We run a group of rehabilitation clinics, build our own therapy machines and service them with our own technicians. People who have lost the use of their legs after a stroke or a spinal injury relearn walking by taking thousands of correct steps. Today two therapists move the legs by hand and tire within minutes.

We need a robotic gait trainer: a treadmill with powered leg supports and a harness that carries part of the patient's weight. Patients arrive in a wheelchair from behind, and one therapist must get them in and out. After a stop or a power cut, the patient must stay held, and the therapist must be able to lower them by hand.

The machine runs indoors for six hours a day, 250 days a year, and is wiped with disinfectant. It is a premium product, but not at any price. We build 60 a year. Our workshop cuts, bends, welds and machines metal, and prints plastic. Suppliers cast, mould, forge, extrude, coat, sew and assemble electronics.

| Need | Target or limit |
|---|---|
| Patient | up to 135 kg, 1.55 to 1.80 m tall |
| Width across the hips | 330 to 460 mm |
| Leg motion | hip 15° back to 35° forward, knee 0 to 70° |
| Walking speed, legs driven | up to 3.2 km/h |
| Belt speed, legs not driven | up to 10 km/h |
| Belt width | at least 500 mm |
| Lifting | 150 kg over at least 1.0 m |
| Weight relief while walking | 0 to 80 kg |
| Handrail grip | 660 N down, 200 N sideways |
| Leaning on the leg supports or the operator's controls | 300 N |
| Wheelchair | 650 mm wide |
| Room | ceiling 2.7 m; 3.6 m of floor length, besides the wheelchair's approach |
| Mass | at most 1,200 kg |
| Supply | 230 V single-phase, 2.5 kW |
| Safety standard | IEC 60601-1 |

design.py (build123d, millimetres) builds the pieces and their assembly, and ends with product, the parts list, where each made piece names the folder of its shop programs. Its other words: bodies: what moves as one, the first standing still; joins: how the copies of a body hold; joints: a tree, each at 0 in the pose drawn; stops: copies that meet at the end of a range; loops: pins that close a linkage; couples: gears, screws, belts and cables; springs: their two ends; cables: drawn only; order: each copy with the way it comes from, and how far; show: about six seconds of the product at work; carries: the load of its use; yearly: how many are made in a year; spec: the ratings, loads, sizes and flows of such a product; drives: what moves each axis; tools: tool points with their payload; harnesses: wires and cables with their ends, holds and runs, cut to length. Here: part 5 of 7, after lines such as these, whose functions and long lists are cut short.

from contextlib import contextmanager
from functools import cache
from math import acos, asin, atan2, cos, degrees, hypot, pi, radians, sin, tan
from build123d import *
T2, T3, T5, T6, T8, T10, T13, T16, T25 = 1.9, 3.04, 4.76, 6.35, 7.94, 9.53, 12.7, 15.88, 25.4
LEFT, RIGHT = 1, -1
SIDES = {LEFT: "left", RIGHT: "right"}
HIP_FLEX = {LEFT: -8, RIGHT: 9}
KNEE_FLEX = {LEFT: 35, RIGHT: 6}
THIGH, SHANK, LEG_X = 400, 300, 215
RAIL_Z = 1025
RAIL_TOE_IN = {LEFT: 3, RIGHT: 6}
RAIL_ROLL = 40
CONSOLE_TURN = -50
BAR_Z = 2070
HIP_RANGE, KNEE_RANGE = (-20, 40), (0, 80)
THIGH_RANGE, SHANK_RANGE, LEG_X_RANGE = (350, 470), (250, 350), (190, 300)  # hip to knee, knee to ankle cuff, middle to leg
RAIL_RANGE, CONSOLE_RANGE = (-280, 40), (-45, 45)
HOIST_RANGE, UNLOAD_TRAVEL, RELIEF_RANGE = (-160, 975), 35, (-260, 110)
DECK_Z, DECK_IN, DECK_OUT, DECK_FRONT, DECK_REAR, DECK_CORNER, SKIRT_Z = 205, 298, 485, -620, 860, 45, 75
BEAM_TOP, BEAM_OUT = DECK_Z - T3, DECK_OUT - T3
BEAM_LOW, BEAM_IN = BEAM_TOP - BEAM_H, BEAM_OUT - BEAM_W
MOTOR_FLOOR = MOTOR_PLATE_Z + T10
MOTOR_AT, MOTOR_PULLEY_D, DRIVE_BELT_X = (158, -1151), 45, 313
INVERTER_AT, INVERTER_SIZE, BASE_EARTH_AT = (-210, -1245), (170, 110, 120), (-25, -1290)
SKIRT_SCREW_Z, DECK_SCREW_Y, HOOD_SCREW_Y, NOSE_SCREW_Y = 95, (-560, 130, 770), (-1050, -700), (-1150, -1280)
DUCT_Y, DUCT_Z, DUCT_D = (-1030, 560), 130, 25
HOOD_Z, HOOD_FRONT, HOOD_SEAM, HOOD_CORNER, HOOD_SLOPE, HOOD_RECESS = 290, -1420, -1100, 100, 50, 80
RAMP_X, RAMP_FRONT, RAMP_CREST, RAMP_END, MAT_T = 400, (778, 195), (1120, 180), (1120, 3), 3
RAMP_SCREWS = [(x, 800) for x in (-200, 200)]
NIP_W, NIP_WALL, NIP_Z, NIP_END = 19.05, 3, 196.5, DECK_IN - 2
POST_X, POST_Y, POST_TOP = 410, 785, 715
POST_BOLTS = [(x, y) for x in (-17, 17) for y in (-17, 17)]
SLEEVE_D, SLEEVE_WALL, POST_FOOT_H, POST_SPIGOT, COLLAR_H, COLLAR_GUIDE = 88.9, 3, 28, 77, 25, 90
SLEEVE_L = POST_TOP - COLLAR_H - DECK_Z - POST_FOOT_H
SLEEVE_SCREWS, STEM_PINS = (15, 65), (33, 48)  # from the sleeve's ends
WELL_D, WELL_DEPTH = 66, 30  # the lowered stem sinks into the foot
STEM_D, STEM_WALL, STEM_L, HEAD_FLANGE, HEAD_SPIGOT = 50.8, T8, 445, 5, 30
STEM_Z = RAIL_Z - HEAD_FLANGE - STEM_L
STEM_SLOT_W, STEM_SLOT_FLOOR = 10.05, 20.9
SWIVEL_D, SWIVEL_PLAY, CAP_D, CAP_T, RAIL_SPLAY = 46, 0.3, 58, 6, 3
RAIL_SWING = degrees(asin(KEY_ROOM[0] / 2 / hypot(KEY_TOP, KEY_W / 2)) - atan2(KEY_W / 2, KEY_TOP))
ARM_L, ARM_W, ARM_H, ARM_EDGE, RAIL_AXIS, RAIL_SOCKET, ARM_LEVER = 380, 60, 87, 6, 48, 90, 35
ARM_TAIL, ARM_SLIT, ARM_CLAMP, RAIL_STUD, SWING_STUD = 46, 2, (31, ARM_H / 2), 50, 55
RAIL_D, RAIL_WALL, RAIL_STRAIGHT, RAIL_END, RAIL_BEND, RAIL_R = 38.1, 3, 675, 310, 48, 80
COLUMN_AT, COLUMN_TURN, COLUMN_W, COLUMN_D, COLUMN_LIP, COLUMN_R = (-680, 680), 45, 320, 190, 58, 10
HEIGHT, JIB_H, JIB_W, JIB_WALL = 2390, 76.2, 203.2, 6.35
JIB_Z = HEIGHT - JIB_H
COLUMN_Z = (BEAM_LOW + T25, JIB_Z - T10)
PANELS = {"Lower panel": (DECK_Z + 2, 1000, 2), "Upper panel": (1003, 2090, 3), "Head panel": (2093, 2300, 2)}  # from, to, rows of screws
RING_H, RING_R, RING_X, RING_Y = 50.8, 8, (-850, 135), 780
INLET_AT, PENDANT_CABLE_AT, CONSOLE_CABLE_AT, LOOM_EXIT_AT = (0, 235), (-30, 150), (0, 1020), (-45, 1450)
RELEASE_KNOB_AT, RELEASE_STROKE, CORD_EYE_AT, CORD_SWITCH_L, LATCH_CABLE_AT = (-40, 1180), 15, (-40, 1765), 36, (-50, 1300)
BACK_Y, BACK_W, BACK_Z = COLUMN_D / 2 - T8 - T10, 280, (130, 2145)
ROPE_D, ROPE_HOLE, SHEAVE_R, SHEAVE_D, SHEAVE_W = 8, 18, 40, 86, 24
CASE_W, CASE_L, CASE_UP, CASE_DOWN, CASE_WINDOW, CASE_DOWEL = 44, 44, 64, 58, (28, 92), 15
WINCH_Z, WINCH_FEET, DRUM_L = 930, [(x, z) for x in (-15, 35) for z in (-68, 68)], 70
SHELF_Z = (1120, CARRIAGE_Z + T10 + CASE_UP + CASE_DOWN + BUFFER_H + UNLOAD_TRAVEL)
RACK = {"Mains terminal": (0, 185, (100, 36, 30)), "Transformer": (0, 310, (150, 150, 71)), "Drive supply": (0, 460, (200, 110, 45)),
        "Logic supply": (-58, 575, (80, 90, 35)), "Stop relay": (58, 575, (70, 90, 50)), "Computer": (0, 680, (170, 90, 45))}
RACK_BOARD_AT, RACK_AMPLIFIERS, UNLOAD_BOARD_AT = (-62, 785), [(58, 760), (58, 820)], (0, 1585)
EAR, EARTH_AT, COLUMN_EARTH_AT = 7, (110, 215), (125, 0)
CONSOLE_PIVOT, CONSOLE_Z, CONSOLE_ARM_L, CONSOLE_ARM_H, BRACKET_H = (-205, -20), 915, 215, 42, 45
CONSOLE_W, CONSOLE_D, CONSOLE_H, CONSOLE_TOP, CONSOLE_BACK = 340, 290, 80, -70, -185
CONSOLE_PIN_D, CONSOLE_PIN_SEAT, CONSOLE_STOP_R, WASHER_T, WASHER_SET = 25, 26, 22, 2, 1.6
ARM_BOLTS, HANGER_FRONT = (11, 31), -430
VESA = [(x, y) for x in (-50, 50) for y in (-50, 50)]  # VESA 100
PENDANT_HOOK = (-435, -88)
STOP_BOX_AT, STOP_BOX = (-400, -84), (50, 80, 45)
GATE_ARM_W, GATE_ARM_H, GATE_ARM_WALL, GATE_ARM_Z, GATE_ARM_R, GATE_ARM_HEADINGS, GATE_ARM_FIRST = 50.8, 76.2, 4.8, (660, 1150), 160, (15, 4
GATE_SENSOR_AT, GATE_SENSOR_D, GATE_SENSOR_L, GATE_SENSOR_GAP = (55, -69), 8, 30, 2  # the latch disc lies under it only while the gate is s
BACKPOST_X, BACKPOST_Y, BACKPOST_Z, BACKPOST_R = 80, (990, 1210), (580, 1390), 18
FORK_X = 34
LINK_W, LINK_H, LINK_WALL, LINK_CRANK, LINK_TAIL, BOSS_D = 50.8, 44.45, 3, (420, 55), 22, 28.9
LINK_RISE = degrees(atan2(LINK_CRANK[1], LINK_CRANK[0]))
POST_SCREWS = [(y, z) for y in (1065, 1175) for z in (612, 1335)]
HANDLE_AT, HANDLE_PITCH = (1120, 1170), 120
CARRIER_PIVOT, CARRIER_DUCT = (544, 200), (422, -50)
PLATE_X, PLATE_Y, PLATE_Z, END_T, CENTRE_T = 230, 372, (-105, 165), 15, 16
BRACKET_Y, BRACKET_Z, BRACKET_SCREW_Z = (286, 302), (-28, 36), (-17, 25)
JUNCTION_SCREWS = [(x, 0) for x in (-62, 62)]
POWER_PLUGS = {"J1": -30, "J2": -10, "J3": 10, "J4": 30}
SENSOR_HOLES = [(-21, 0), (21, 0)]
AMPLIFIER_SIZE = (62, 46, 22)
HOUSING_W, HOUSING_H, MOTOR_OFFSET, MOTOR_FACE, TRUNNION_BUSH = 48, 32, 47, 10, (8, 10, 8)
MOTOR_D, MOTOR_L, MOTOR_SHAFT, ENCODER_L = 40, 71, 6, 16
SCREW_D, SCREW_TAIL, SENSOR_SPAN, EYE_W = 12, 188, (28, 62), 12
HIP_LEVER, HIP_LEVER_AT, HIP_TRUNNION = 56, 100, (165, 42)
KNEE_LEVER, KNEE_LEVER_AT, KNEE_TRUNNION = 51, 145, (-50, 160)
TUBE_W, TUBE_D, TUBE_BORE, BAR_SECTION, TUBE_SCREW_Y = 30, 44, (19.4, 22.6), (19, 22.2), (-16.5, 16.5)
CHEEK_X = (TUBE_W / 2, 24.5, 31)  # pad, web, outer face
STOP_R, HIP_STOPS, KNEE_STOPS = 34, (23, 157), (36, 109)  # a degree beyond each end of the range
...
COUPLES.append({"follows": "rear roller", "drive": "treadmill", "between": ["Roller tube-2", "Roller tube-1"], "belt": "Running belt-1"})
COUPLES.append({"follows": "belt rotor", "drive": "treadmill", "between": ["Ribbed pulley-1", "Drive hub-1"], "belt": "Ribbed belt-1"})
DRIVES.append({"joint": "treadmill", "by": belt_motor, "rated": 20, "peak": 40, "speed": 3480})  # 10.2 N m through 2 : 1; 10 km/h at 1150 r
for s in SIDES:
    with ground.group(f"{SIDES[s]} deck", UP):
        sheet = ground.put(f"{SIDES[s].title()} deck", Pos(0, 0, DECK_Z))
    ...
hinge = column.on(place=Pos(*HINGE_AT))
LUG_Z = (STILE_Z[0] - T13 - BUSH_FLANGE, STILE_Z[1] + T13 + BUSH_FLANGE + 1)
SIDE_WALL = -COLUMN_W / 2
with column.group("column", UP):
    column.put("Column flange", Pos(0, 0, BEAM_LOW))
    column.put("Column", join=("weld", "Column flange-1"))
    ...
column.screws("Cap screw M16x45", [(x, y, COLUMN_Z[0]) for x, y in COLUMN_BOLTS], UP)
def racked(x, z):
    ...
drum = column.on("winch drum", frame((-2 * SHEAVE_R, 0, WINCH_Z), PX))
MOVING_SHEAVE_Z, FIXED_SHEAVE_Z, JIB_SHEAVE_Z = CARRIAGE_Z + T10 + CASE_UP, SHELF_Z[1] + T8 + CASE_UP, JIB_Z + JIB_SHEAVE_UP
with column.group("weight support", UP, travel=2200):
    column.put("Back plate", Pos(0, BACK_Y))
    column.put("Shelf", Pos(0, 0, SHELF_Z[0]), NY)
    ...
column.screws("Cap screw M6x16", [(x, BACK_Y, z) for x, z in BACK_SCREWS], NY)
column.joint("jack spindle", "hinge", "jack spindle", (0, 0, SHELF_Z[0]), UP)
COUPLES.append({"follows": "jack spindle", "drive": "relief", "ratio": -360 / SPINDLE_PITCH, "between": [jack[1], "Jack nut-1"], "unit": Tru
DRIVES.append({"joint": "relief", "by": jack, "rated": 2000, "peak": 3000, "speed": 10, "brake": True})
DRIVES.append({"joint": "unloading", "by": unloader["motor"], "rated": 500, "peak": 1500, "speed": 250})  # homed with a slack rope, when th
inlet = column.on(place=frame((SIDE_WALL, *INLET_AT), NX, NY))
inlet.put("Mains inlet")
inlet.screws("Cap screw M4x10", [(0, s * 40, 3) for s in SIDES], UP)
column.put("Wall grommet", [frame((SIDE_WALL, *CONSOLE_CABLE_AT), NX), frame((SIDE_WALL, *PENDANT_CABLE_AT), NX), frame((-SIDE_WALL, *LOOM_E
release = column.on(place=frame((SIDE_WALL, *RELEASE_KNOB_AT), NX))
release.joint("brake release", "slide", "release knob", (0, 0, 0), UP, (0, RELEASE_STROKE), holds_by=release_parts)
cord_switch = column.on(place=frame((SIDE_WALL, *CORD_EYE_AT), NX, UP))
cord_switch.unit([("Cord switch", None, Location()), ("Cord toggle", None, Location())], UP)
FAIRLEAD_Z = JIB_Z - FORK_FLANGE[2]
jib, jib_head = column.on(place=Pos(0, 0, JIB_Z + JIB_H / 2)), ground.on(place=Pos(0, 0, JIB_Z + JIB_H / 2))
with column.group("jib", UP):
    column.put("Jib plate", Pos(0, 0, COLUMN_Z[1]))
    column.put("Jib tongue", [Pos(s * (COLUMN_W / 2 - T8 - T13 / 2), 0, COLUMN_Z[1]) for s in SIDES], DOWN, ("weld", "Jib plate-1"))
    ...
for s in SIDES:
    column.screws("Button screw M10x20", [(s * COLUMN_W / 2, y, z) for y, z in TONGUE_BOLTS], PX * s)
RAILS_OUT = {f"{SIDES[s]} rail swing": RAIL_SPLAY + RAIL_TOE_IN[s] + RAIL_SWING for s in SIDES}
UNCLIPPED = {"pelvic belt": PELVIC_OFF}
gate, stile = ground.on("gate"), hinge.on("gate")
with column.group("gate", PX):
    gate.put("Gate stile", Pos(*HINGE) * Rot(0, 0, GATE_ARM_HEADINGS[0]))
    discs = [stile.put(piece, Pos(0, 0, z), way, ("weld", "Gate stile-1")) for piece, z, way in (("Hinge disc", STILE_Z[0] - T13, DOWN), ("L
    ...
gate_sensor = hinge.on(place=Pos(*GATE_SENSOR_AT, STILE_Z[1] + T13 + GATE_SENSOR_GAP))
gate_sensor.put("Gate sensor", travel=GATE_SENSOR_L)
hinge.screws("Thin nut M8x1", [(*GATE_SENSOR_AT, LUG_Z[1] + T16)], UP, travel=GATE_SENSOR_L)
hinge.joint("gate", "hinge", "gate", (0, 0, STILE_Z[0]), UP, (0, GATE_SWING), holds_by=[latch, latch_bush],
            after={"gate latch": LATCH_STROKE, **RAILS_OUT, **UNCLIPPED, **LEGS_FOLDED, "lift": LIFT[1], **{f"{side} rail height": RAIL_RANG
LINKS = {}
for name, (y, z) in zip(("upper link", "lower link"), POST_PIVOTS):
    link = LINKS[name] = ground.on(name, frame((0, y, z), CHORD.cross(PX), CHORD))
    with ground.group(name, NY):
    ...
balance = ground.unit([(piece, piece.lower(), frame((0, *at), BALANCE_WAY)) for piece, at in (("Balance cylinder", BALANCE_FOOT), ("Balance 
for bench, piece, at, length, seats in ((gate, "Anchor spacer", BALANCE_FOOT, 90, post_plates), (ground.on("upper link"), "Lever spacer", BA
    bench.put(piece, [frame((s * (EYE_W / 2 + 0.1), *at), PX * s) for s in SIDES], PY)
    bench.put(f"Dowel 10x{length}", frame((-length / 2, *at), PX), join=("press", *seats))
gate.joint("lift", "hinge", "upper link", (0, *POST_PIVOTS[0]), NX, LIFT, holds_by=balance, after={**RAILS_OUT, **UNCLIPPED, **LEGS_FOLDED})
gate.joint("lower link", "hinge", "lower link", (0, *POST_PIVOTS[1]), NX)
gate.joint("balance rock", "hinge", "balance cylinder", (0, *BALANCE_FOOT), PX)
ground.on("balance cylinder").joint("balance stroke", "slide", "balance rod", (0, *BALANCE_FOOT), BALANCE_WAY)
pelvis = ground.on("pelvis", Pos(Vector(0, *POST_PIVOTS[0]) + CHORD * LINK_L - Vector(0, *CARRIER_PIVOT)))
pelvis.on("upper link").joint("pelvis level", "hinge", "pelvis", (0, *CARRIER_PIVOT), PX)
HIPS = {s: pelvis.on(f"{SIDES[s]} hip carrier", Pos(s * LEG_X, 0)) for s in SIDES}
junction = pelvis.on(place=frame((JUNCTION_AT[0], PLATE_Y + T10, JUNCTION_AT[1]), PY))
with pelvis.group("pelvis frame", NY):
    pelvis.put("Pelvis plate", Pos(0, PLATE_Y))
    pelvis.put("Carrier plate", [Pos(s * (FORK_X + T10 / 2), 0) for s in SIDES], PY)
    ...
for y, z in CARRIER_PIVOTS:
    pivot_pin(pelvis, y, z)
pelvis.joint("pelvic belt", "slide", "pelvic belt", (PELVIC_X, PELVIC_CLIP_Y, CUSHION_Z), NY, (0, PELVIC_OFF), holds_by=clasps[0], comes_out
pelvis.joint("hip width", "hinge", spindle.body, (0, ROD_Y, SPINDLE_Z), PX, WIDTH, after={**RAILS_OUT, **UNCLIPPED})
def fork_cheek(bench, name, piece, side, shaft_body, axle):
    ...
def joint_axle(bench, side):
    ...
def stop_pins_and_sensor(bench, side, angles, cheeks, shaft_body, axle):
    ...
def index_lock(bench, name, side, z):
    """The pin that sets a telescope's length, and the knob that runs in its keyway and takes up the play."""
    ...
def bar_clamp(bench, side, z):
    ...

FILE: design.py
def cuff(bench, side, z, size):
    r, tip = CUFFS[size][0], CLAMP_BAR_AT + CUFF_BAR_W / 2
    limb = bench.on(place=Pos(-side * CUFF_X, 0, z))
    with bench.group(f"{SIDES[side]} {size.lower()} cuff", PY, travel=330 if size == "Thigh" else 180):
        handed = limb.on(place=frame(z=UP * side, x=PX * side))
        if size == "Thigh":
            strap = handed.put("Thigh strap")
        else:
            place = Rot(0, 0, CUFF_LOOP_AT) * Pos(r + CUFF_LOOP_WIRE / 2, sum(CUFF_LOOP_BARS) / 2)
            _, tab = handed.unit([("Strap loop", None, place), ("Loop tab", None, place)], UP)
            strap = handed.put(f"{size} strap", join=("sew", tab), in_place="threaded")
        handed.put(f"{size} fastener", join=("sew", strap), travel=CUFF_STRAP_W + 5)
        shell = handed.put(f"{size} hoop", travel=CUFF_STRAP_W + 5)
        handed.put("Rivet", rivet_places(r), join=("stake", shell, strap))
        limb.put("Cuff clamp", frame((0, r + T5, 0), PY))
        limb.screws("Button screw M5x12", [(x, r, z) for x, z in CUFF_SCREWS], NY)
        handed.put(f"{size} band", join=("sew", strap))
        bench.put("Thigh cuff bar" if size == "Thigh" else "Shank cuff bar", frame((side * (TUBE_W / 2 + CLAMP_BAR_AT), r + T5 + CLAMP_BAR_AT, z), DOWN * side, NY), PX * side)
        limb.put("Clamp lever", frame((0, r + T5 + tip, 0), PY, DOWN))
    bench.put("Clamp lever", frame((side * (TUBE_W / 2 + tip), 0, z), PX * side, PY if size == "Ankle" else DOWN))


def foot_lifter(shank, side):
    """Straps and springs hang rigidly, and "tie" stands for webbing looped round a bar and buckled"""
    y, z = LIFTER_AT[0] - T6 / 2, LIFTER_AT[1]
    arm = shank.put("Lifter arm", way=NY)
    shank.put("Blanking plug", [frame((s * LIFTER_W / 2, *LIFTER_PLUG_AT), PX * s) for s in SIDES], join=("press", arm), travel=10)
    shank.screws("Cap screw M5x16", [(0, -TUBE_D / 2 - 7, at) for at in LIFTER_SCREW_Z], NY)
    bar = shank.put("Lifter bar", frame((0, y, z), NY, NX * side))
    shank.screws("Button screw M5x20", [(x, y - T6 / 2, z + up) for x, up in LIFTER_BAR_SCREWS], NY)
    springs = []
    for x in (-side * CUFF_X + s * LIFTER_SPREAD for s in SIDES):
        strap = shank.put("Lifter strap", Pos(x, y, z), join=("tie", bar), in_place="threaded")
        shank.put("Ladder buckle", Pos(x, y, z - 45), DOWN, ("sew", strap))
        shank.put("Lifter tail", Pos(x, y - T6 / 2 - 1.5 * STRAP_T, z - 70), NY, ("sew", strap))
        springs.append(shank.put("Lifter spring", Pos(x, y, LIFTER_EYES[0]), DOWN, ("tie", strap), travel=30))
    under_foot = Pos(-side * CUFF_X, y, LIFTER_EYES[1])
    sling = shank.put("Foot sling", under_foot, join=("tie", *springs), in_place="threaded")
    shank.put("Heel strap", under_foot, PY, ("sew", sling), travel=60)


def leg(side):
    name, hip, out = SIDES[side], HIPS[side], PX * side
    upper = hip.on(f"{name} upper thigh", Rot(-HIP_FLEX[side], 0, 0))
    thigh = upper.on(f"{name} thigh", Pos(0, 0, -THIGH))
    shank = thigh.on(f"{name} shank", Rot(KNEE_FLEX[side], 0, 0))
    ankle = shank.on(f"{name} lower shank", Pos(0, 0, -SHANK))
    made = {"hip": hip, "thigh": thigh, "shank": shank, "ankle": ankle}
    with hip.group(f"{name} hip", NY):
        bar = upper.put("Thigh bar")
        axle = joint_axle(upper, side)
        cheeks = made["hip cheeks"] = [fork_cheek(hip, f"{name} hip", "hip cheek", s, upper.body, axle) for s in (side, -side)]
        made["hip pot"] = stop_pins_and_sensor(hip, side, HIP_STOPS, cheeks, upper.body, axle)
        made["hip drive"] = linear_drive(hip, f"{name} hip", "Hip", HIP_TRUNNION, polar(HIP_LEVER, HIP_LEVER_AT - HIP_FLEX[side]), NX, upper.body, bar, [UP * 20, PY * 150])
        made["tray"] = hip.put("Hip tray", Pos(-side * (CHEEK_X[2] + T6 / 2), 0), -out)
        hip.screws("Button screw M4x12", [(-side * (CHEEK_X[2] + T6), y, z) for y, z in TRAY_SCREWS], -out)
        on_tray = lambda at: frame((-side * CHEEK_X[2], *at), out, PY * side)
        made["amplifier"] = boxed_unit(hip, "Amplifier", AMPLIFIER_SIZE, on_tray(AMPLIFIER_AT))
        made["hip board"] = board(hip, "Sensor board", SENSOR_HOLES, on_tray(HIP_BOARD_AT))
    hip.screws("Cap screw M6x20", [(x, BRACKET_Y[1] - 7, z) for x, z in CHEEK_BOLTS], PY, path=[[0, 30, 0], [0, 0, 300]])
    with thigh.group(f"{name} leg", DOWN, travel=146):
        knuckle = shank.put("Knee knuckle")
        axle = joint_axle(shank, side)
        shank.put("Shank tube", way=DOWN)
        shank.screws("Button screw M6x25", [(0, TUBE_D / 2, z) for z in SPIGOT_SCREW_Z], PY)
        cheeks = [fork_cheek(thigh, f"{name} knee", "knee cheek", s, shank.body, axle) for s in SIDES]
        thigh.put("Thigh tube")
        thigh.screws("Cap screw M5x25", [(CHEEK_X[2], y, z) for y, z in CHEEK_SCREWS], PX)
        made["knee pot"] = stop_pins_and_sensor(thigh, side, KNEE_STOPS, cheeks, shank.body, axle)
        made["knee drive"] = linear_drive(thigh, f"{name} knee", "Knee", KNEE_TRUNNION, polar(KNEE_LEVER, KNEE_LEVER_AT + KNEE_FLEX[side]), PX, shank.body, knuckle, [NY * 150])
        with thigh.group(f"{name} carrier", NX):
            made["carrier"] = thigh.put("Cover carrier")
            thigh.put("Clinch nut M4", [on_seam(*seam) * frame((s * COVER_SCREW_X, 0, -TAB_INSET - T3), DOWN) for seam in THIGH_COVER_SCREWS for s in SIDES], join=("press", made["carrier"]), travel=10)
            made["knee board"] = board(thigh, "Sensor board", SENSOR_HOLES, frame((-CHEEK_X[2], *KNEE_BOARD_AT), PX, UP), path=[thigh.way(move) for move in (PX * 2, Vector(0, 5, 5), PX * 100)])
        thigh.screws("Button screw M5x30", [(-CHEEK_X[2] - T3, y, z) for y, z in CHEEK_SCREWS], NX)
        lower_bar = ankle.put("Shank bar", way=DOWN)
        ankle.put("Blanking plug", [frame((0, s * TUBE_D / 2, 0), PY * s) for s in SIDES], join=("press", lower_bar), travel=10)
        lower_knob, lower_pin = index_lock(shank, f"{name} shank pin", side, SHANK_INDEX_Z)
        for bench, z in ((thigh, THIGH_CUFF_Z), (shank, CALF_CUFF_Z), (ankle, 0)):
            bar_clamp(bench, side, z)
    knob, pin = index_lock(thigh, f"{name} thigh pin", side, THIGH_INDEX_Z)
    hip.joint(f"{name} hip", "hinge", upper.body, (0, 0, 0), NX, about(HIP_RANGE, HIP_FLEX[side]))
    upper.joint(f"{name} thigh length", "slide", thigh.body, (0, 0, 0), DOWN, about(THIGH_RANGE, THIGH), holds_by=[pin, bar], after={f"{name} thigh pin": INDEX_STROKE, **RAILS_OUT, **UNCLIPPED, "lift": 12})
    thigh.joint(f"{name} knee", "hinge", shank.body, (0, 0, 0), PX, about(KNEE_RANGE, KNEE_FLEX[side]))
    shank.joint(f"{name} shank length", "slide", ankle.body, (0, 0, 0), DOWN, about(SHANK_RANGE, SHANK), holds_by=[lower_pin, lower_bar], after={f"{name} shank pin": INDEX_STROKE})
    stops(f"{name} thigh length", about(THIGH_RANGE, THIGH), (knob, bar))
    stops(f"{name} shank length", about(SHANK_RANGE, SHANK), (lower_knob, lower_bar))
    # The motor gives 0.18 N m, 1 N m in peaks, and 7500 rpm unloaded. Belt, screw and lever give 280 : 1 at the hip and 160 : 1 at the knee
    # in mid-stroke, 240 and 120 at the ends. The ratings are those of mid-stroke without losses
    DRIVES.append({"joint": f"{name} hip", "by": made["hip drive"]["motor"], "rated": 50, "peak": 280, "speed": 160})
    DRIVES.append({"joint": f"{name} knee", "by": made["knee drive"]["motor"], "rated": 29, "peak": 160, "speed": 280})
    return made


LEGS = {s: leg(s) for s in SIDES}


# ---------------------------------------------------------------- 5: console
def swivel_cap(bench, z, *screw):
    """Screwed down hard on the end of a pin, it keeps the arm on."""
    bench.put("Swivel cap", Pos(0, 0, z))
    bench.unit([(piece, None, Pos(0, 0, z + CAP_T - 0.1)) for piece in screw], UP)


desk = desk_pivot.on("console", Rot(0, 0, CONSOLE_TURN - COLUMN_TURN))
screen, stop_box = desk.on(place=SCREEN), desk.on(place=frame((-CONSOLE_W / 2, *STOP_BOX_AT), NX, NY))
pendant = desk.on(place=frame((CONSOLE_W / 2, *PENDANT_HOOK), PX))
with desk.group("console", UP):
    desk.put("Console shell")
    desk.put("Console floor", way=DOWN, join=("weld", "Console shell-1"))
    desk.put("Console hanger", join=("weld", "Console shell-1"))
    desk.put("Screen stand", join=("weld", "Console hanger-1"))
    desk.put("Console arm", way=PY)
    desk.screws("Cap screw M8x20", [(0, -CONSOLE_ARM_L - T8, z) for z in ARM_BOLTS], NY)
    desk_stop = desk.put("Dowel 8x20", Pos(0, -CONSOLE_STOP_R, -6), DOWN, ("press", "Console arm-1"))
    JOINS.append([*screen.unit([("Touch screen", None, Location()), ("Screen glass", None, Location())], UP), "glue"])  # bonded by its maker
    for s in SIDES:
        screen.screws("Cap screw M4x12", [(x, y, -T6) for x, y in VESA if s * x > 0], DOWN, path=[screen.way(DOWN * 14), screen.way(PX * s * 250)])
    stop_box.unit([("Stop box", None, Location()), ("Stop button", None, Pos(0, -35, STOP_BOX[2]))], UP)
    pendant.put("Pendant")
    for hook in (stop_box, pendant):
        hook.screws("Button screw M4x12", [(0, 0, 3)], UP)
        hook.screws("Lock nut M4", [(0, 0, -T3)], DOWN)
desk_washer = desk_pivot.put("Friction washer", Pos(0, 0, CONSOLE_ARM_H))  # the cap squeezes it by a fifth
swivel_cap(desk_pivot, CONSOLE_ARM_H + WASHER_SET, "Countersunk screw M6x20")
desk_pivot.joint("console", "hinge", "console", (0, 0, 0), UP, CONSOLE_RANGE, holds_by=[desk_washer, "Console arm-1"])
stops("console", CONSOLE_RANGE, (desk_stop, "Console bracket-1"))
desk.put("Keyboard", Pos(0, CONSOLE_BACK - CONSOLE_D + 70, CONSOLE_TOP - CONSOLE_H + T3), NY, ("rests", "Console floor-1"))

# ---------------------------------------------------------------- 6: wiring
HARNESSES = []
FREE_LENGTHS = {
    "Inlet": [120], "Earth": [140], "Column earth": [165], "Base earth": [130], "Primary": [100], "Drive mains": [85], "Logic mains": [250],
    "Treadmill": [200, 410, 180, 1930, 170, 195], "Belt motor": [240], "Belt feedback": [205], "Drive rail": [80], "Rack": [90, 95, 75, 220],
    "Unloading bus": [290], "Hoist bus": [290], "Winch": [65, 75, 85, 105], "Jack": [70, 85, 265],
    "Unloading force": [250, 105], "Unloading encoder": [290], "Unloading drive": [230, 270, 250, 280, 250, 270, 230, 235, 125, 140, 215, 205, 235], "Load cell": [210, 290, 280, 270, 405, 315, 430, 115],
    "Console": [195, 290, 370, 495, 180, 215, 1650], "Pendant": [190, 171, 1150], "Gate": [565, 810, 430, 131, 365, 300], "Left leg bus": [415, 335, 95],
    "Left hip force": [210], "Left hip angle": [180], "Left hip encoder": [130], "Left knee force": [110], "Left knee angle": [135], "Left knee encoder": [80],
    "Left hip motor": [140], "Left hip feedback": [70], "Left knee": [235, 240, 69, 265, 165, 235], "Right leg bus": [220, 335, 95], "Right hip force": [205],
    "Right hip angle": [205], "Right hip encoder": [105], "Right knee force": [105], "Right knee angle": [145], "Right knee encoder": [75], "Right hip motor": [150],
    "Right hip feedback": [80], "Right knee": [240, 240, 69, 260, 165, 235],
}
BUS = [("+48V", "red"), ("0V", "black"), ("+24V", "orange"), ("0V", "blue"), ("CANH", "yellow"), ("CANL", "green")]
BRIDGE = [("+5V", "red"), ("F+", "green"), ("F-", "white"), ("GND", "black")]
WIPER = [("+5V", "red"), ("WIPER", "yellow"), ("GND", "black")]
ENCODER = [("+5V", "red"), ("A", "green"), ("B", "yellow"), ("Z", "grey"), ("GND", "black")]
FEEDBACK = [("+5V", "red"), ("FORCE", "white"), ("ANGLE", "brown"), ("A", "green"), ("B", "yellow"), ("Z", "grey"), ("GND", "black")]
ARMATURE, MAINS = [("M+", "red"), ("M-", "black")], [("L", "brown"), ("N", "blue"), ("PE", "green-yellow")]
ISOLATED, COLOURS = [("L2", "brown"), ("N2", "blue")], ("white", "brown", "green", "yellow", "grey", "pink", "blue", "red")


def end(bench, copy, by, at, out, row=PX, **more):
    return {"on": copy, "by": by, "at": bench.at(*at), "out": bench.way(Vector(out).normalized()), "row": bench.way(row), **more}


def rack_end(piece, by, x, z, **more):
    """A socket or terminal on the front of a unit in the column."""
    x0, z0, size = RACK[piece]
    return end(column, f"{piece}-1", by, (x0 + x, BACK_Y - size[2], z0 + z), NY, **({"pitch": 6} if by in ("ferrule", "lead") else {}), **more)


AMPLIFIER_SOCKETS = {"motor 1": ("XT30", -20, 12), "motor 2": ("XT30", 2, 12), "feedback 1": ("JST GH 7", -20, -12), "feedback 2": ("JST GH 7", 2, -4), "brake": ("JST PH 5", 20, -8)}


def amplifier_end(bench, copy, socket):
    w, _, d = AMPLIFIER_SIZE
    if socket == "bus":
        return end(bench, copy, "Mini-Fit 2x3", (w / 2, 0, 15), PX, PY, amps=13)  # high-current contacts
    by, x, y = AMPLIFIER_SOCKETS[socket]
    return end(bench, copy, by, (x, y, d), UP, PY, keyed="coloured housing")


def plug(copy, ref, **more):
    return {"board": copy, "ref": ref, **({"keyed": "coding pin", "amps": 16} if copy.startswith("Power") else {}), **more}


def tie(bench, owner, at, up, along, d, travel=10):
    """A bundle of diameter d, tied to a mount that is stuck on the owner."""
    mount = bench.put("Tie mount", frame(at, up, along), join=("glue", owner), travel=travel)
    return {"tie": mount, "at": bench.at(*(Vector(at) + up * (TIE_MOUNT_H + d / 2))), "along": bench.way(along)}


def wall_tie(side, y, z, d):
    return tie(column, "Column-1", (side * (COLUMN_W / 2 - T8), y, z), NX * side, UP, d, 80)


def wires(a, b, nets, size, amps=0.05, first=1):
    return [[net, f"{a}.{k}", f"{b}.{k}", f"{size} {colour}", 0 if net == "PE" else amps] for k, (net, colour) in enumerate(nets, first)]


def bus(ref, size, amps):
    """Both supplies as wires, CAN as a screened pair."""
    return {"wires": wires("a", "b", [(f"+48V_{ref}>+48V", "red"), BUS[1]], size, amps) + wires("a", "b", [("+24V_OUT>+24V", "orange"), BUS[3]], "0.25 mm2 flex", 0.5, 3),
            "cables": [cable("2x0.25 screened twisted pair robot cable", 4.2, "a", "b", BUS[4:], first=5)]}


def feedback_wires(socket, unit, first, used):
    """From the pins of a feedback socket that a unit uses, to its leads."""
    pins = [(pin, net, colour) for pin, (net, colour) in enumerate(FEEDBACK, 1) if net in used.split()]
    return [[net, f"{socket}.{pin}", f"{unit}.{k}", f"AWG26 {colour}", 0.05] for k, (pin, net, colour) in enumerate(pins, first)]


def cable(kind, d, a, b, nets, amps=0.05, first=1):
    return {"kind": kind, "d": d, "from": a, "to": b, "cores": [[net, str(k), str(k), colour, 0 if net == "PE" else amps] for k, (net, colour) in enumerate(nets, first)]}


def named(nets):
    return list(zip(nets.split(), COLOURS))


def harness(name, ends, runs=(["a", "b"],), holds=None, cover=None, **conductors):
    """Runs name their ends and holds in turn, with points between; the free lengths come from FREE_LENGTHS."""
    lengths, laid = iter(FREE_LENGTHS.get(name, ())), []
    for run in runs:
        via = [item for stop in run[:-1] for item in ([stop, next(lengths, 0)] if isinstance(stop, str) else [stop])] + run[-1:]
        laid.append({"via": via, "cover": cover} if cover else via)
    HARNESSES.append({"name": name, "after": ORDER[0][-1]["put"][0], "ends": ends, "holds": holds or {}, "runs": laid, **conductors})


# Mains, in the foot of the column
harness("Inlet", {"a": end(inlet, "Mains inlet-1", "spade 6.3", (0, -12, -45), DOWN, PY, pitch=10), "b": rack_end("Mains terminal", "ferrule", -36, 0)},
        [["a", column.at(-62, -10, 212), "b"]], wires=wires("a", "b", MAINS, "1.5 mm2", 11))
earth_stud, = column.screws("Earth stud", [(EARTH_AT[0], BACK_Y - 1, EARTH_AT[1])], NY)
harness("Earth", {"a": rack_end("Mains terminal", "ferrule", 42, 0), "b": end(column, earth_stud, "ring M4", (EARTH_AT[0], BACK_Y, EARTH_AT[1]), DOWN, NY)},
        [["a", column.at(75, 15, 180), "b"]], wires=wires("a", "b", MAINS[2:], "2.5 mm2"))
column_stud, = column.screws("Earth stud", [(*COLUMN_EARTH_AT, COLUMN_Z[0] + 1)], UP, path=[column.way(move) for move in (UP * 180, Vector(-40, -40, 0), NY * 150)])
harness("Column earth", {"a": rack_end("Mains terminal", "ferrule", 35, -11), "b": end(column, column_stud, "ring M4", (*COLUMN_EARTH_AT, COLUMN_Z[0]), NX, UP)},
        [["a", column.at(60, 5, 125), "b"]], wires=wires("a", "b", MAINS[2:], "2.5 mm2"))
base_stud, = ground.screws("Earth stud", [(*BASE_EARTH_AT, MOTOR_FLOOR + 1)], UP)
harness("Base earth", {"a": end(inverter, "Inverter-1", "ferrule", (85, 5, 45), PX, PY), "b": end(ground, base_stud, "ring M4", (*BASE_EARTH_AT, MOTOR_FLOOR), PY, UP)}, wires=wires("a", "b", MAINS[2:], "2.5 mm2"))
harness("Primary", {"a": rack_end("Mains terminal", "ferrule", -8, 0), "b": rack_end("Transformer", "lead", -8, -55)}, wires=wires("a", "b", MAINS[:2], "1.5 mm2", 4.3))
harness("Drive mains", {"a": rack_end("Transformer", "lead", 10, 50), "b": rack_end("Drive supply", "ferrule", 10, -38)}, wires=wires("a", "b", ISOLATED, "1.5 mm2", 3.6))
harness("Logic mains", {"a": rack_end("Transformer", "lead", -45, 35), "b": rack_end("Logic supply", "ferrule", 0, -32)}, [["a", column.at(-52, -20, 440), "b"]], cover="sleeve", wires=wires("a", "b", ISOLATED, "1.5 mm2", 0.6))

# Treadmill: through the right beam to the inverter
DUCT_X = -(BEAM_IN + BEAM_OUT) / 2
harness("Treadmill",
        {"mains": rack_end("Mains terminal", "ferrule", 20, 0), "control": rack_end("Stop relay", "pluggable 3.81 6", 18, -8, keyed="coding pin"), "power": end(inverter, "Inverter-1", "ferrule", (-50, 55, 50), PY, pitch=7),
         "logic": end(inverter, "Inverter-1", "pluggable 3.81 6", (10, 55, 70), PY)},
        [["control", column.at(110, -50, 540), "wall", column.at(135, -50, 220), "foot"], ["mains", "foot"],
         ["foot", [-BEAM_OUT - 10, DUCT_Y[1], DUCT_Z], [20 - BEAM_OUT, DUCT_Y[1], DUCT_Z], [DUCT_X, DUCT_Y[1] - 70, DUCT_Z - 15], [DUCT_X, -200, BEAM_LOW + 40], [DUCT_X, DUCT_Y[0] + 70, DUCT_Z - 15], [5 - BEAM_IN, DUCT_Y[0], DUCT_Z], "hood"],
         ["hood", "power"], ["hood", "logic"]],
        {"wall": wall_tie(LEFT, -55, 440, 6), "foot": tie(column, "Column flange-1", (58, -78, COLUMN_Z[0]), UP, NY, 11, 200), "hood": {"at": [-300, DUCT_Y[0], DUCT_Z], "along": [1, 0, 0]}},
        cables=[cable("3x1.5 cable", 7.1, "mains", "power", MAINS, 7), cable("6x0.25 screened cable", 5.6, "control", "logic", named("STO1 STO2 +24V 0V CANH CANL"))])
terminal_box = ground.on(place=Pos(MOTOR_AT[0] - 50, MOTOR_AT[1] - 115, MOTOR_AXIS[1]))
harness("Belt motor", {"a": end(inverter, "Inverter-1", "ferrule", (85, -15, 80), PX, PY, pitch=7), "b": end(terminal_box, belt_motor[0], "ferrule", (0, 0, -15), NX, PY, pitch=7)},
        cables=[cable("4x1 screened cable", 7.6, "a", "b", [("U", "brown"), ("V", "black"), ("W", "grey"), MAINS[2]], 6)])
harness("Belt feedback", {"a": end(inverter, "Inverter-1", "pluggable 3.81 8", (85, -15, 106), PX, PY), "b": end(terminal_box, belt_motor[0], "M12 8", (0, 0, 25), NX, PY)},
        cables=[cable("8x0.25 screened cable", 6.4, "a", "b", named("+5V GND A B HOT1 HOT2 FAN+ FAN-"), 0.8)])

# 48 V, 24 V and CAN in the column
harness("Drive rail", {"a": rack_end("Drive supply", "ferrule", 60, 20), "b": rack_end("Stop relay", "ferrule", 2, -34)}, wires=wires("a", "b", [("+48V in", "red"), BUS[1]], "2.5 mm2", 15))
harness("Rack", {"relay": rack_end("Stop relay", "pluggable 5.08 8", 2, 34, amps=16), "logic": rack_end("Logic supply", "ferrule", 22, 30), "computer": rack_end("Computer", "pluggable 3.81 6", 45, -10), "board": plug(rack_board, "J1")},
        [["relay", "fork"], ["logic", "fork"], ["fork", "computer"], ["fork", column.at(-60, -20, 745), "board"]], {"fork": {"at": column.at(5, -25, 650), "along": [0, 0, 1]}}, "ties",
        wires=wires("relay", "board", BUS[:2], "2.5 mm2 flex", 15) + wires("relay", "board", BUS[2:], "0.5 mm2 flex", 1.5, 3)
        + [[net, f"logic.{k}", f"relay.{k + 2}", f"0.75 mm2 flex {colour}", 1.8] for k, (net, colour) in enumerate(BUS[2:4], 1)]
        + [[net, f"logic.{k + 2}", f"computer.{k}", f"0.75 mm2 flex {colour}", 1] for k, (net, colour) in enumerate(BUS[2:4], 1)]
        + [[net, f"computer.{k}", f"relay.{k + 2}", f"0.5 mm2 flex {colour}", 0.05] for k, (net, colour) in enumerate(BUS[4:] + named("WATCHDOG STOPPED"), 3)])
RACKED = [(column.on(place=racked(*at)), copy) for at, copy in zip(RACK_AMPLIFIERS, rack_amplifiers)]
for name, ref, amplifier, (_, z), bow, amps in zip(("Unloading bus", "Hoist bus"), ("J4", "J3"), RACKED, RACK_AMPLIFIERS, (-32, -28), (3.1, 7.3)):
    harness(name, {"a": plug(rack_board, ref), "b": amplifier_end(*amplifier, "bus")}, [["a", column.at(10, 0, z + bow), column.at(110, 5, z + bow), "b"]], cover="sleeve", **bus(ref, "AWG16 flex", amps))
harness("Winch", {"a": amplifier_end(*RACKED[1], "motor 1"), "c": amplifier_end(*RACKED[1], "feedback 1"), "e": amplifier_end(*RACKED[1], "brake"),
                  "b": end(column, winch[0], "lead", (10, -50, WINCH_Z - 30), (0, -1, -1), pitch=2.5)},
        [["a", "fork"], ["c", "fork"], ["e", "fork"], ["fork", "b"]], {"fork": {"at": column.at(45, -15, 825), "along": column.way(NY)}}, "sleeve",
        wires=wires("a", "b", ARMATURE, "0.75 mm2 flex", 5.2) + feedback_wires("c", "b", 8, "+5V A B Z GND")
        + [[net, f"e.{k}", f"b.{k + 2}", f"AWG26 {colour}", 0.4] for k, (net, colour) in enumerate(named("BRAKE+ BRAKE- TOP SLACK COMMON"), 1)])

harness("Jack", {"a": amplifier_end(*RACKED[1], "motor 2"), "c": amplifier_end(*RACKED[1], "feedback 2"), "b": end(column, jack[0], "lead", (90, -26, SHELF_Z[0] - T8 - 34), NY, pitch=3)},
        [["a", "fork"], ["c", "fork"], ["fork", column.at(85, -62, 960), "b"]], {"fork": {"at": column.at(70, -15, 858), "along": column.way(Vector(0, -1, 0.5).normalized())}}, "sleeve",
        wires=wires("a", "b", ARMATURE, "0.75 mm2 flex", 2.1) + feedback_wires("c", "b", 3, "+5V ANGLE GND"))


def drive_ends(drive, out, lean=0.5):
    """Where the leads leave a linear drive's motor, encoder and force sensor."""
    case, middle, across = drive["case"], Vector(0, -MOTOR_OFFSET, MOTOR_FACE - MOTOR_L), UP.cross(out)
    return (end(case, drive["motor"][0], "lead", middle + out * MOTOR_D / 2 + UP * 8, out + UP * 1.5, across, pitch=3),
            end(case, drive["motor"][0], "lead", middle + out * 16 - UP * 8, out, across, pitch=1.2),
            end(drive["screw"], drive["sensor"], "lead", (0, -10, sum(SENSOR_SPAN) / 2), (0, -1, lean), pitch=1))


motor_end, encoder_end = drive_ends(unloader, NX)[0], drive_ends(unloader, NY)[1]
harness("Unloading force", {"a": end(unloader["screw"], unloader["sensor"], "lead", (0, 10, sum(SENSOR_SPAN) / 2), PY, pitch=1), "b": plug(unload_board, "J1")},
        [["a", column.at(-30, 45, 1790), "plate", "b"]], {"plate": tie(column, "Back plate-1", (-38, BACK_Y, 1650), NY, DOWN, 2)}, cover="twisted", wires=wires("a", "b", BRIDGE, "AWG30 PTFE", 0.02))
harness("Unloading encoder", {"a": encoder_end, "b": plug(unload_board, "J3")}, [["a", column.at(0, -76, 1740), column.at(8, -25, 1610), "b"]], cover="twisted", wires=wires("a", "b", ENCODER, "AWG30 PTFE", 0.02))
harness("Unloading drive", {"a": amplifier_end(*RACKED[0], "motor 1"), "c": amplifier_end(*RACKED[0], "feedback 1"), "b": motor_end, "d": plug(unload_board, "J4"),
                            "e": rack_end("Computer", "M8 3", 65, 30), "latch": end(hinge, "Latch body-1", "M8 3", (LATCH_AT[0] - 15.6, LATCH_AT[1], LUG_Z[1] + T16 + 15), NX, PY),
                            "f": rack_end("Computer", "M8 4", 40, 30, keyed="coloured housing"), "shut": end(gate_sensor, "Gate sensor-1", "lead", (0, 0, GATE_SENSOR_L), UP, pitch=1)},
        [["a", column.at(75, -35, 785), "low"], ["c", column.at(80, -45, 755), "low"], ["e", column.at(110, -50, 725), "low"], ["f", column.at(95, -62, 715), "low"], ["low", "second", "third", "high"],
         ["second", column.at(105, -58, 1240), column.at(-SIDE_WALL, *LATCH_CABLE_AT), "lug"], ["lug", "latch"], ["lug", "shut"],
         ["high", column.at(75, -55, 1690), "b"], ["third", "lip", column.at(35, -55, 1605), "d"]],
        {name: wall_tie(LEFT, -62, z, 8) for name, z in (("low", 880), ("second", 1120), ("third", 1380), ("high", 1600))}
        | {"lip": tie(column, "Column-1", (118, T8 - COLUMN_D / 2, 1570), PY, (NX + UP).normalized(), 5), "lug": {"at": column.at(15 - SIDE_WALL, *LATCH_CABLE_AT), "along": column.way(PX)}},
        cables=[cable("2x0.75 screened cable", 5.4, "a", "b", ARMATURE, 3.1), cable("7x0.08 screened cable", 4.6, "c", "d", FEEDBACK), cable("2x0.14 cable", 3.2, "e", "latch", named("+24V LATCHED")),
                {"kind": "3x0.14 cable", "d": 3.2, "from": "f", "to": "shut", "cores": [["+24V", "1", "1", "brown", 0.05], ["0V", "3", "2", "blue", 0.05], ["SHUT", "4", "3", "black", 0.05]]}])
harness("Load cell", {"a": rack_end("Computer", "M8 4", -72, 30, fitted_in_place=True), "b": end(column, "Load cell-1", "lead", (-CASE_W / 2 - 4, ROOT_SHEAVE_Y, JIB_SHEAVE_Z - 14), DOWN, PY, pitch=1),
                      "relay": rack_end("Stop relay", "pluggable 3.81 4", -18, -12, fitted_in_place=True), "cord": end(cord_switch, "Cord switch-1", "ferrule", (0, 0, -CORD_SWITCH_L), (-1, 0, -0.2), PY, pitch=4)},
        [["a", column.at(-115, -45, 725), "low", "second", "third", "fourth", "high", column.at(-100, -45, 2190), column.at(-35, -70, 2250), "b"],
         ["relay", column.at(-20, -62, 590), column.at(-125, -62, 720), "low"], ["fourth", "cord"]],
        {name: wall_tie(RIGHT, -60, z, 7) for name, z in (("low", 850), ("second", 1130), ("third", 1400), ("fourth", 1660), ("high", 2060))},
        cables=[cable("4x0.14 screened cable", 4.4, "a", "b", BRIDGE), cable("4x0.14 cable", 3.8, "relay", "cord", named("S31 S32 S41 S42"))])

# Console
harness("Console", {"net": rack_end("Computer", "RJ45", -35, 15), "power": rack_end("Logic supply", "ferrule", -10, 30), "stop": rack_end("Stop relay", "pluggable 3.81 6", -16, 10, keyed="coding pin"),
                    "screen net": end(screen, "Touch screen-1", "RJ45", (-95, 105, 0), DOWN), "screen power": end(screen, "Touch screen-1", "Micro-Fit 2x1", (-130, 105, 0), DOWN),
                    "button": end(stop_box, "Stop box-1", "lead", (0, -STOP_BOX[1] - 10, STOP_BOX[2] / 2), NY, pitch=1.5)},
        [["net", "wall"], ["power", column.at(-85, -50, 660), "wall"], ["stop", column.at(-20, -70, 620), column.at(-100, -55, 720), "wall"],
         ["wall", column.at(-95, -68, 940), column.at(-95, -25, 1010), column.at(SIDE_WALL, *CONSOLE_CABLE_AT), "arm"],
         ["arm", "screen net"], ["arm", "screen power"], ["arm", desk.at(-70, -160, -30), desk.at(-90, -160, -650), desk.at(-140, -280, -790), desk.at(-190, -400, -650), "button"]],
        {"wall": wall_tie(RIGHT, -35, 810, 11), "arm": tie(desk, "Console arm-1", (-17, -100, CONSOLE_ARM_H / 2), NX, NY, 11)},
        cables=[{"kind": "Cat6", "d": 4.5, "from": "net", "to": "screen net"}, cable("2x0.5 cable", 4.8, "power", "screen power", BUS[2:4], 1.7),
                cable("6x0.14 black cable", 4.6, "stop", "button", named("S11 S12 S21 S22 +24V ATTENTION"))])
harness("Pendant", {"a": rack_end("Computer", "M12 8", -72, -25), "b": end(pendant, "Pendant-1", "lead", (0, -165, 11), NY, pitch=1)},
        [["a", column.at(-105, -50, 625), "high", "low", column.at(-100, -50, 210), column.at(SIDE_WALL, *PENDANT_CABLE_AT), column.at(-340, -80, 110), column.at(-540, -140, 300), "b"]],
        {"high": wall_tie(RIGHT, -55, 520, 8), "low": wall_tie(RIGHT, -55, 350, 8)}, cables=[cable("8x0.14 grey cable", 8, "a", "b", named("+24V UP DOWN MORE LESS FASTER SLOWER 0V"))])

# Over the gate's hinge and along the upper link to the pelvis frame
gate_arm = gate.on(place=Pos(*HINGE, GATE_ARM_Z[1] + GATE_ARM_H / 2) * Pos(*GATE_ARM_PATH[1]) * Rot(0, 0, GATE_ARM_HEADINGS[1]))
link_side = LINKS["upper link"].on(place=Rot(0, -LINK_RISE, 0))
harness("Gate", {"a": plug(rack_board, "J2", fitted_in_place=True), "b": plug(pelvis_board, "J1")},
        [["a", column.at(-55, -45, 820), column.at(-30, -72, 940), column.at(60, -60, 1120), "wall", column.at(128, -50, 1400), column.at(-SIDE_WALL, *LOOM_EXIT_AT), hinge.at(40, 10, 1420), hinge.at(150, 10, 1290), "arm", [-170, 990, 1240],
          "link root", "link tip", pelvis.at(-95, 520, 300), "box", "b"]],
        {"wall": wall_tie(LEFT, -44, 1180, 9), "arm": tie(gate_arm, arms[1], (55, 0, 0), UP, PX, 9),
         **{name: tie(link_side, "Link beam-1", (x, -LINK_W / 2, 0), NY, PX, 9) for name, x in (("link root", 190), ("link tip", 320))},
         "box": tie(pelvis, "Carrier plate-2", (-FORK_X - T10, 440, 200), NX, NY, 9)}, "braid", **bus("J2", "2.5 mm2 flex", 12.4))


def wire_leg(side, made):
    name, hip, thigh = SIDES[side].title(), made["hip"], made["thigh"]
    amplifier = hip.on(place=frame((-side * CHEEK_X[2], *AMPLIFIER_AT), PX * side)), made["amplifier"]
    at = lambda x, y, z: hip.at(side * x, y, z)
    ref, across = ("J4", [pelvis.at(x, *CARRIER_DUCT) for x in (-50, 50)]) if side == LEFT else ("J3", [])
    harness(f"{name} leg bus", {"a": plug(pelvis_board, ref), "b": amplifier_end(*amplifier, "bus")},
            [["a", junction.at(POWER_PLUGS[ref], 55, 55), *across, "plate", pelvis.at(side * 155, 340, -200), "tray", at(-42, 300, -50), "b"]],
            {"plate": tie(pelvis, "Pelvis plate-1", (side * 150, PLATE_Y + T10, -90), PY, DOWN, 7.5), "tray": tie(hip, made["tray"], (-side * (CHEEK_X[2] + T6), 255, -62), NX * side, Vector(0, 1, 1).normalized(), 7.5)},
            "braid", **bus(ref, "AWG16 flex", 6.2))
    ways = {"hip": ([at(0, 50, -5), at(5, 75, -38)], [at(36, 60, -22), at(25, 120, -42)]),
            "knee": ([thigh.at(18, -92, 45)], [thigh.at(side * 36, -62, 0), thigh.at(side * 14, -84, 6), thigh.at(4, -92, 22)])}
    for joint, bench in (("hip", hip), ("knee", thigh)):
        _, encoder, force = drive_ends(made[f"{joint} drive"], NY, -0.3 if joint == "hip" else 0.5)
        pot, sensors = end(bench, made[f"{joint} pot"], "lead", (side * 40, 10.5 if joint == "hip" else -10.5, 0), PY if joint == "hip" else NY, UP, pitch=1.2), made[f"{joint} board"]
        for what, source, ref, nets, way in (("force", force, "J1", BRIDGE, ways[joint][0]), ("angle", pot, "J2", WIPER, ways[joint][1]), ("encoder", encoder, "J3", ENCODER, [])):
            harness(f"{name} {joint} {what}", {"a": source, "b": plug(sensors, ref)}, [["a", *way, "b"]], cover="twisted", wires=wires("a", "b", nets, "AWG30 PTFE", 0.02),
                    after=f"@{SIDES[side]} carrier" if joint == "knee" else sensors)
    harness(f"{name} hip motor", {"a": amplifier_end(*amplifier, "motor 1"), "b": drive_ends(made["hip drive"], NY)[0]}, cover="twisted", wires=wires("a", "b", ARMATURE, "0.75 mm2 flex", 3.1))
    harness(f"{name} hip feedback", {"a": amplifier_end(*amplifier, "feedback 1"), "b": plug(made["hip board"], "J4")}, cover="twisted", wires=wires("a", "b", FEEDBACK, "AWG30 PTFE"))
    holds = {}
    for hold, (y, z, foot) in zip(("rear", "front"), HIP_CLIPS):
        x = -CHEEK_X[2] - CLIP_BORE / 2 - 1
        holds[hold] = {"by": hip.put("Cable clip", frame((side * x, y, z), NX * side, UP * foot), travel=20), "at": at(x, y, z), "along": hip.way(NY)}
        hip.screws("Button screw M4x8", [(-side * (CHEEK_X[2] + 2), y, z + foot * CLIP_FOOT)], NX * side)
    seam, grommet = thigh.on(place=on_seam(*GROMMET_AT)), f"Cover grommet-{1 if side == LEFT else 2}"
    holds["cover"] = {"by": grommet, "at": seam.at(0, 0, -2), "along": seam.way(DOWN), "after": grommet}
    harness(f"{name} knee", {"a": amplifier_end(*amplifier, "motor 2"), "c": amplifier_end(*amplifier, "feedback 2"), "b": drive_ends(made["knee drive"], Vector(*polar(1, -50)))[0], "d": plug(made["knee board"], "J4")},
            [["a", at(28, 200, -45), at(-10, 125, -42), "rear"], ["c", at(28, 200, -65), at(-15, 125, -50), "rear"], ["rear", "front", seam.at(-side * 15, 25, 55), "cover"],
             ["cover", thigh.at(14, -113, 205), thigh.at(18, -120, 168), "b"], ["cover", thigh.at(-5, -114, 202), thigh.at(-5, -127, 165), thigh.at(15, -118, 85), "d"]], holds,
            cables=[cable("2x0.75 grey robot cable", 5, "a", "b", ARMATURE, 3.1), cable("7x0.08 grey robot cable", 4.6, "c", "d", FEEDBACK)])


for s in SIDES:
    wire_leg(s, LEGS[s])


# ---------------------------------------------------------------- 7: covers, handrails, hood and ramp
def dress_leg(side, made):
    name, hip, thigh = SIDES[side].title(), made["hip"], made["thigh"]
    for half, s in (("inner", -side), ("outer", side)):
        thigh.put(f"{name} {half} cover", way=PX * s)
        for seam in THIGH_COVER_SCREWS:
            thigh.on(place=on_seam(*seam)).screws("Button screw M4x16", [(s * COVER_SCREW_X, 0, -1)], UP)
        if half == "inner":
            made["grommet"] = thigh.put("Cover grommet", on_seam(*GROMMET_AT), PX * side)
    hip.put("Hip guard", Pos(-side * (CHEEK_X[2] + T2 / 2), 0), NX * side, travel=12)
    hip.screws("Button screw M4x8", [(-side * (CHEEK_X[2] + T2), y, z) for y, z in GUARD_SCREWS], NX * side)
    hip.put(f"{name} hip cover", way=PX * side)
    hip.screws("Button screw M4x25", [(side * x, y, HIP_SCREW_SEAT) for x, y in HIP_COVER_SCREWS], UP)
    for bench, z, size in ((thigh, THIGH_CUFF_Z, "Thigh"), (made["shank"], CALF_CUFF_Z, "Calf"), (made["ankle"], 0, "Ankle")):
        cuff(bench, side, z, size)
    foot_lifter(made["shank"], side)


for s in SIDES:
    dress_leg(s, LEGS[s])
junction.put("Junction cover")
junction.screws("Cap screw M4x50", [(x, y, 43) for x, y in JUNCTION_SCREWS], UP, travel=100)
for s in SIDES:
    gate.screws("Cover pillar", [(s * (FORK_X + T10), y, z) for y, z in POST_SCREWS], PX * s)
with gate.group("post cover", PX):
    gate.put("Left post cover")
    gate.put("Post top", Pos(0, 0, BACKPOST_Z[1] - T5), UP, ("weld", "Left post cover-1"))  # TIG, dressed flush
    gate.put("Post bottom", Pos(0, 0, BACKPOST_Z[0]), DOWN, ("weld", "Left post cover-1"))
    gate.put("Bow handle", frame((BACKPOST_X, *HANDLE_AT), PX, UP))
    gate.screws("Button screw M6x12", [(BACKPOST_X - T2, HANDLE_AT[0], HANDLE_AT[1] + s * HANDLE_PITCH / 2) for s in SIDES], NX)
gate.put("Front post cover", path=[[0, -35, 0], [-40, 0, 0], [0, -120, 0]])
gate.put("Rear post cover", way=PY)
for s in SIDES:
    gate.screws("Button screw M6x12", [(s * BACKPOST_X, y, z) for y, z in POST_SCREWS], PX * s)

for s, name in SIDES.items():
    post = ground.on(place=Pos(s * POST_X, POST_Y))
    stem = post.on(f"{name} stem", Rot(0, 0, s * RAIL_SPLAY))
    arm = post.on(f"{name} rail", Pos(0, 0, RAIL_Z) * Rot(0, 0, -s * RAIL_TOE_IN[s]))
    sleeve_z, seat_z, head_z = DECK_Z + POST_FOOT_H, DECK_Z + POST_FOOT_H + POST_SPIGOT - WELL_DEPTH, RAIL_Z - HEAD_FLANGE - HEAD_SPIGOT
    post.put("Post foot", Pos(0, 0, DECK_Z))
    post.screws("Cap screw M10x90", [(x, y, seat_z) for x, y in POST_BOLTS], UP)
    strut = post.unit([("Post cylinder", None, Pos(0, 0, seat_z)), ("Post rod", stem.body, Pos(0, 0, head_z))], UP)
    post.put("Post sleeve", Pos(0, 0, sleeve_z), travel=800)
    with post.group(stem.body, UP, travel=440):
        pipe = post.on(stem.body).put("Post stem", Pos(0, 0, STEM_Z))
        head = stem.put("Post head", Pos(0, 0, RAIL_Z), join=("weld", pipe))
        key = stem.put("Stop key", Pos(0, 0, RAIL_Z), NY, ("press", head))
        collar = post.put("Post collar", Pos(0, 0, POST_TOP - COLLAR_H), DOWN)
        pins = post.put("Dowel 10x20", [frame((0, STEM_SLOT_FLOOR + 0.1, POST_TOP - COLLAR_H - z), PY) for z in STEM_PINS], join=("press", collar))
    post.screws("Button screw M8x16", [(0, SLEEVE_D / 2, sleeve_z + at) for z in SLEEVE_SCREWS for at in (z, SLEEVE_L - z)], PY)
    with arm.group(f"{name} rail arm", None, path=[[0, 0, ARM_H + 5], [-s * 60, 10, 0], [0, 0, 250]]):
        holder = arm.put("Rail arm")
        arm.put("Swing lever", frame((SWING_STUD - ARM_W / 2, *ARM_CLAMP), NX, NY))
    swivel_cap(stem, RAIL_Z + ARM_H + SWIVEL_PLAY, "Release screw", "Release button")
    rise = Vector(-s * sin(radians(RAIL_ROLL)), 0, cos(radians(RAIL_ROLL)))
    rail = arm.on(place=frame((0, RAIL_SOCKET - ARM_L, RAIL_AXIS), NY.cross(rise), NY))
    grip = rail.put("Handrail", way=PX)
    rail.put("Rail plug", frame((*RAIL_PATH[2], 0), (*polar(1, RAIL_BEND), 0), UP), join=("press", grip))
    arm.put("Rail lever", frame((0, ARM_LEVER - ARM_L, RAIL_AXIS + RAIL_D / 2 - RAIL_WALL - 0.36), DOWN, NY))  # its tip bears on the tube's far wall
    swing = (RAIL_SPLAY + RAIL_TOE_IN[s] - RAIL_SWING, RAILS_OUT[f"{name} rail swing"])
    post.joint(f"{name} rail height", "slide", stem.body, (0, 0, POST_TOP), UP, RAIL_RANGE, holds_by=strut, after={f"{name} rail swing": swing[1]})
    stem.joint(f"{name} rail swing", "hinge", arm.body, (0, 0, RAIL_Z), UP * s, swing, holds_by=[holder, head])
    stops(f"{name} rail height", RAIL_RANGE, (pins[0], pipe), (pins[1], pipe))
    stops(f"{name} rail swing", swing, (key, holder))

for piece in PANELS:
    column.put(piece, Pos(0, -COLUMN_D / 2), NY, travel=60)
    heads = [(x, -COLUMN_D / 2 - T3, z) for x, z in panel_screws(piece)]
    column.screws("Panel earth screw", heads[:1], NY)
    column.screws("Button screw M5x12", heads[1:], NY)
ground.put("Hood", Pos(0, 0, HOOD_Z))
with ground.group("hood nose", UP):
    ground.put("Nose skirt", Pos(0, 0, HOOD_Z))
    ground.put("Nose top", Pos(0, 0, HOOD_Z), join=("weld", "Nose skirt-1"))
    ground.put("Nose floor", Pos(0, 0, SKIRT_Z), DOWN, ("weld", "Nose skirt-1"))
for s, screw in zip(SIDES, ("Button screw M6x12", "Hood earth screw")):
    ground.screws(screw, [(s * DECK_OUT, y, SKIRT_SCREW_Z) for y in HOOD_SCREW_Y + NOSE_SCREW_Y], PX * s)
with ground.group("ramp", PY):
    ground.put("Ramp plate")
    for s in SIDES:
        ground.put("Ramp cheek", Pos(s * (RAMP_X + T6 / 2), 0), PX * s, ("weld", "Ramp plate-1"))
    ground.put("Ramp rib", way=DOWN, join=("weld", "Ramp plate-1"))
    ground.put("Nip bar", frame((0, RAMP_FRONT[0] - T5 / 2, NIP_Z), DOWN), NY, ("weld", "Ramp plate-1"))
    ground.put("Ramp mat", join=("glue", "Ramp plate-1"))
ground.screws("Cap screw M8x20", [(x, y, BEAM_LOW + T5) for x, y in RAMP_SCREWS], UP, path=[[0, 0, 25], [0, 250, 0], [700, 0, 0]])

# ---------------------------------------------------------------- 8: crossbar and harness
bar = ground.on("crossbar", Pos(0, 0, BAR_Z))
with bar.group("crossbar", NY):
    bar.put("Crossbar")
    hangers = bar.put("Hanger", [Pos(s * HANGER_X, 0) for s in SIDES])
    bar.screws("Button screw M5x12", [(s * HANGER_X, 0, CROSSBAR_W / 2 + WEB_T) for s in SIDES], UP)
    bar.put("Crossbar pad", join=("glue", "Crossbar-1"))
    bar.screws("Rope eye", [(0, 0, CROSSBAR_W / 2)], UP, travel=50)
    bar.screws("Lock nut M10", [(0, 0, EYE_NUT_Z)], DOWN, travel=30)
    risers = []
    for s, hanger in zip(SIDES, hangers):
        bar.put("Spreader", Pos(s * HANGER_X, 0, SPREADER_Z), PX * s)
        for k in SIDES:
            bar.screws("Button screw M5x12", [(s * HANGER_X, k * (SPREADER_L / 2 + WEB_T), SPREADER_Z)], PY * k)
            lean = Pos(s * HANGER_X, k * HOOK_Y, HOOK_Z) * Rot(0, s * RISER_LEAN / 2, 0)
            hook = bar.put("Snap hook", lean, DOWN, ("linked", hanger))
            strap = bar.on(place=lean * Pos(0, 0, -HOOK_L) * Rot(0, s * RISER_LEAN / 2, 0) * Rot(0, 0, 90 - 90 * k))
            risers.append(strap.put("Riser", join=("linked", hook), in_place="threaded"))
            low, high = (Vector(0, *at) for at in RISER_SLANT)
            strap.put("Strap adjuster", frame(low + (high - low) / 6, high - low), DOWN, ("tie", risers[-1]))  # the webbing is reeved round its bar
    vest = bar.put("Vest", Pos(0, 0, sum(VEST_Z) / 2), DOWN, ("sew", *risers))
    girdles = [(z, bar.put("Vest belt", Pos(0, 0, z), DOWN, ("sew", *risers))) for z in VEST_BELT_Z]
    for z, girdle in girdles:
        bar.put("Vest buckle", Pos(0, -VEST[1] / 2 - 2 * WEB_T, z), NY, ("sew", girdle))
    for z, girdle in reversed(girdles):
        bar.put("Belt tail", Pos(TAIL_X, -VEST[1] / 2 - 2.5 * WEB_T, z), NY, ("sew", girdle), travel=60)
    for s in SIDES:
        groin = bar.put("Groin strap", Pos(s * GROIN_X, 0), DOWN, ("sew", vest))
        bar.put("Groin pad", Pos(s * GROIN_X, 0), PX * s, ("sew", groin))
        tab = bar.put("Groin tab", Pos(s * GROIN_X, -(LOOP_D + WEB_T) / 2), UP, ("sew", vest))
        bar.put("Vest buckle", Pos(s * GROIN_X, -LOOP_D / 2 - WEB_T, GROIN_BUCKLE_Z) * Rot(0, 90, 0), NY, ("sew", groin, tab))
        straps = bar.put("Leg strap", [Pos(s * LEG_STRAP_X, k * (LOOP_D + WEB_T) / 2) for k in SIDES], DOWN, ("sew", vest))
        padding = bar.put("Leg loop", Pos(s * LOOP_X, 0, LOOP_Z), DOWN, ("sew", *straps))
        girdle = bar.put("Leg belt", Pos(s * LOOP_X, -WEB_T / 2, LEG_BELT_Z), DOWN, ("sew", padding))
        bar.put("Vest buckle", Pos(s * LOOP_X, -LOOP_D / 2 - 2 * WEB_T, LEG_BELT_Z), NY, ("sew", girdle))
ROPE_PER_DEGREE = radians(SHEAVE_R)
column.joint("winch", "hinge", drum.body, (0, 0, WINCH_Z), PX, [end / ROPE_PER_DEGREE for end in HOIST_RANGE])
ground.joint("hoist", "cord", "crossbar", (0, 0, FAIRLEAD_Z), DOWN)
COUPLES.append({"follows": "hoist", "drive": "winch", "ratio": ROPE_PER_DEGREE, "drum": "Winch drum-1"})
DRIVES.append({"joint": "winch", "by": winch, "rated": 120, "peak": 180, "speed": 72, "brake": True})


def round_sheave(body, centre, plane, start, end):
    """Points of the rope round a sheave whose centre is given in the column's frame; plane is the level direction in the sheave's plane."""
    step = 45 if end > start else -45
    spokes = [(plane * cos(radians(a)) + UP * sin(radians(a)), (UP * cos(radians(a)) - plane * sin(radians(a))) * (step / 45)) for a in range(start, end + step, step)]
    return [[body, column.at(*(Vector(centre) + spoke * SHEAVE_R)), column.way(along)] for spoke, along in spokes]


ROPE = [*round_sheave("frame", (-2 * SHEAVE_R, 0, WINCH_Z), PY, -270, 0), *round_sheave("frame", (-SHEAVE_R, SHEAVE_R, FIXED_SHEAVE_Z), PX, 180, 0),
        *round_sheave("carriage", (0, 0, MOVING_SHEAVE_Z), PY, 0, -180), *round_sheave("frame", (0, ROOT_SHEAVE_Y, JIB_SHEAVE_Z), PY, 0, 90),
        *round_sheave("frame", (0, TIP_SHEAVE_Y, JIB_SHEAVE_Z), PY, 90, 180), ["frame", [0, 0, FAIRLEAD_Z], [0, 0, -1]]]
ROPE_FALL = [ROPE[-1], ["crossbar", bar.at(0, 0, CROSSBAR_W / 2 + 43), [0, 0, -1]]]
# In a power cut the knob's Bowden wire opens the winch brake, and the governor lowers the patient
BOWDEN = [["release knob", release.at(0, 0, -27), release.way(DOWN)]]
BOWDEN += [["frame", column.at(*at), column.way(Vector(way).normalized())] for at, way in
           (((-60, -48, 1120), (1, 0, -1.5)), ((50, -48, 1010), (2, 0, -1)), ((125, -65, 965), (1, 0, -2)), ((132, -33, WINCH_Z), PY))]
# The stop cord crosses over the belt from its switch on the column to the jib's ring: a pull from either side, or by the patient, cuts the drives
_eye, _ring = Vector(column.at(SIDE_WALL - 18, *CORD_EYE_AT)), Vector(RING_X[1], 420, JIB_Z + (JIB_H - RING_H) / 2)
_corner = Vector(column.at(SIDE_WALL - 6, -COLUMN_D / 2 - 12, CORD_EYE_AT[1] + 20))
_sag = Vector(-440, 450, 1860)
CORD = [["frame", plain(p), plain(way.normalized())] for p, way in ((_eye, Vector(column.way(NY))), (_corner, _sag - _corner), (_sag, _sag - _corner), (_ring, _ring - _sag))]
CORD_TAIL = [["frame", plain(_eye + DOWN * drop), [0, 0, -1]] for drop in (8, 400)]
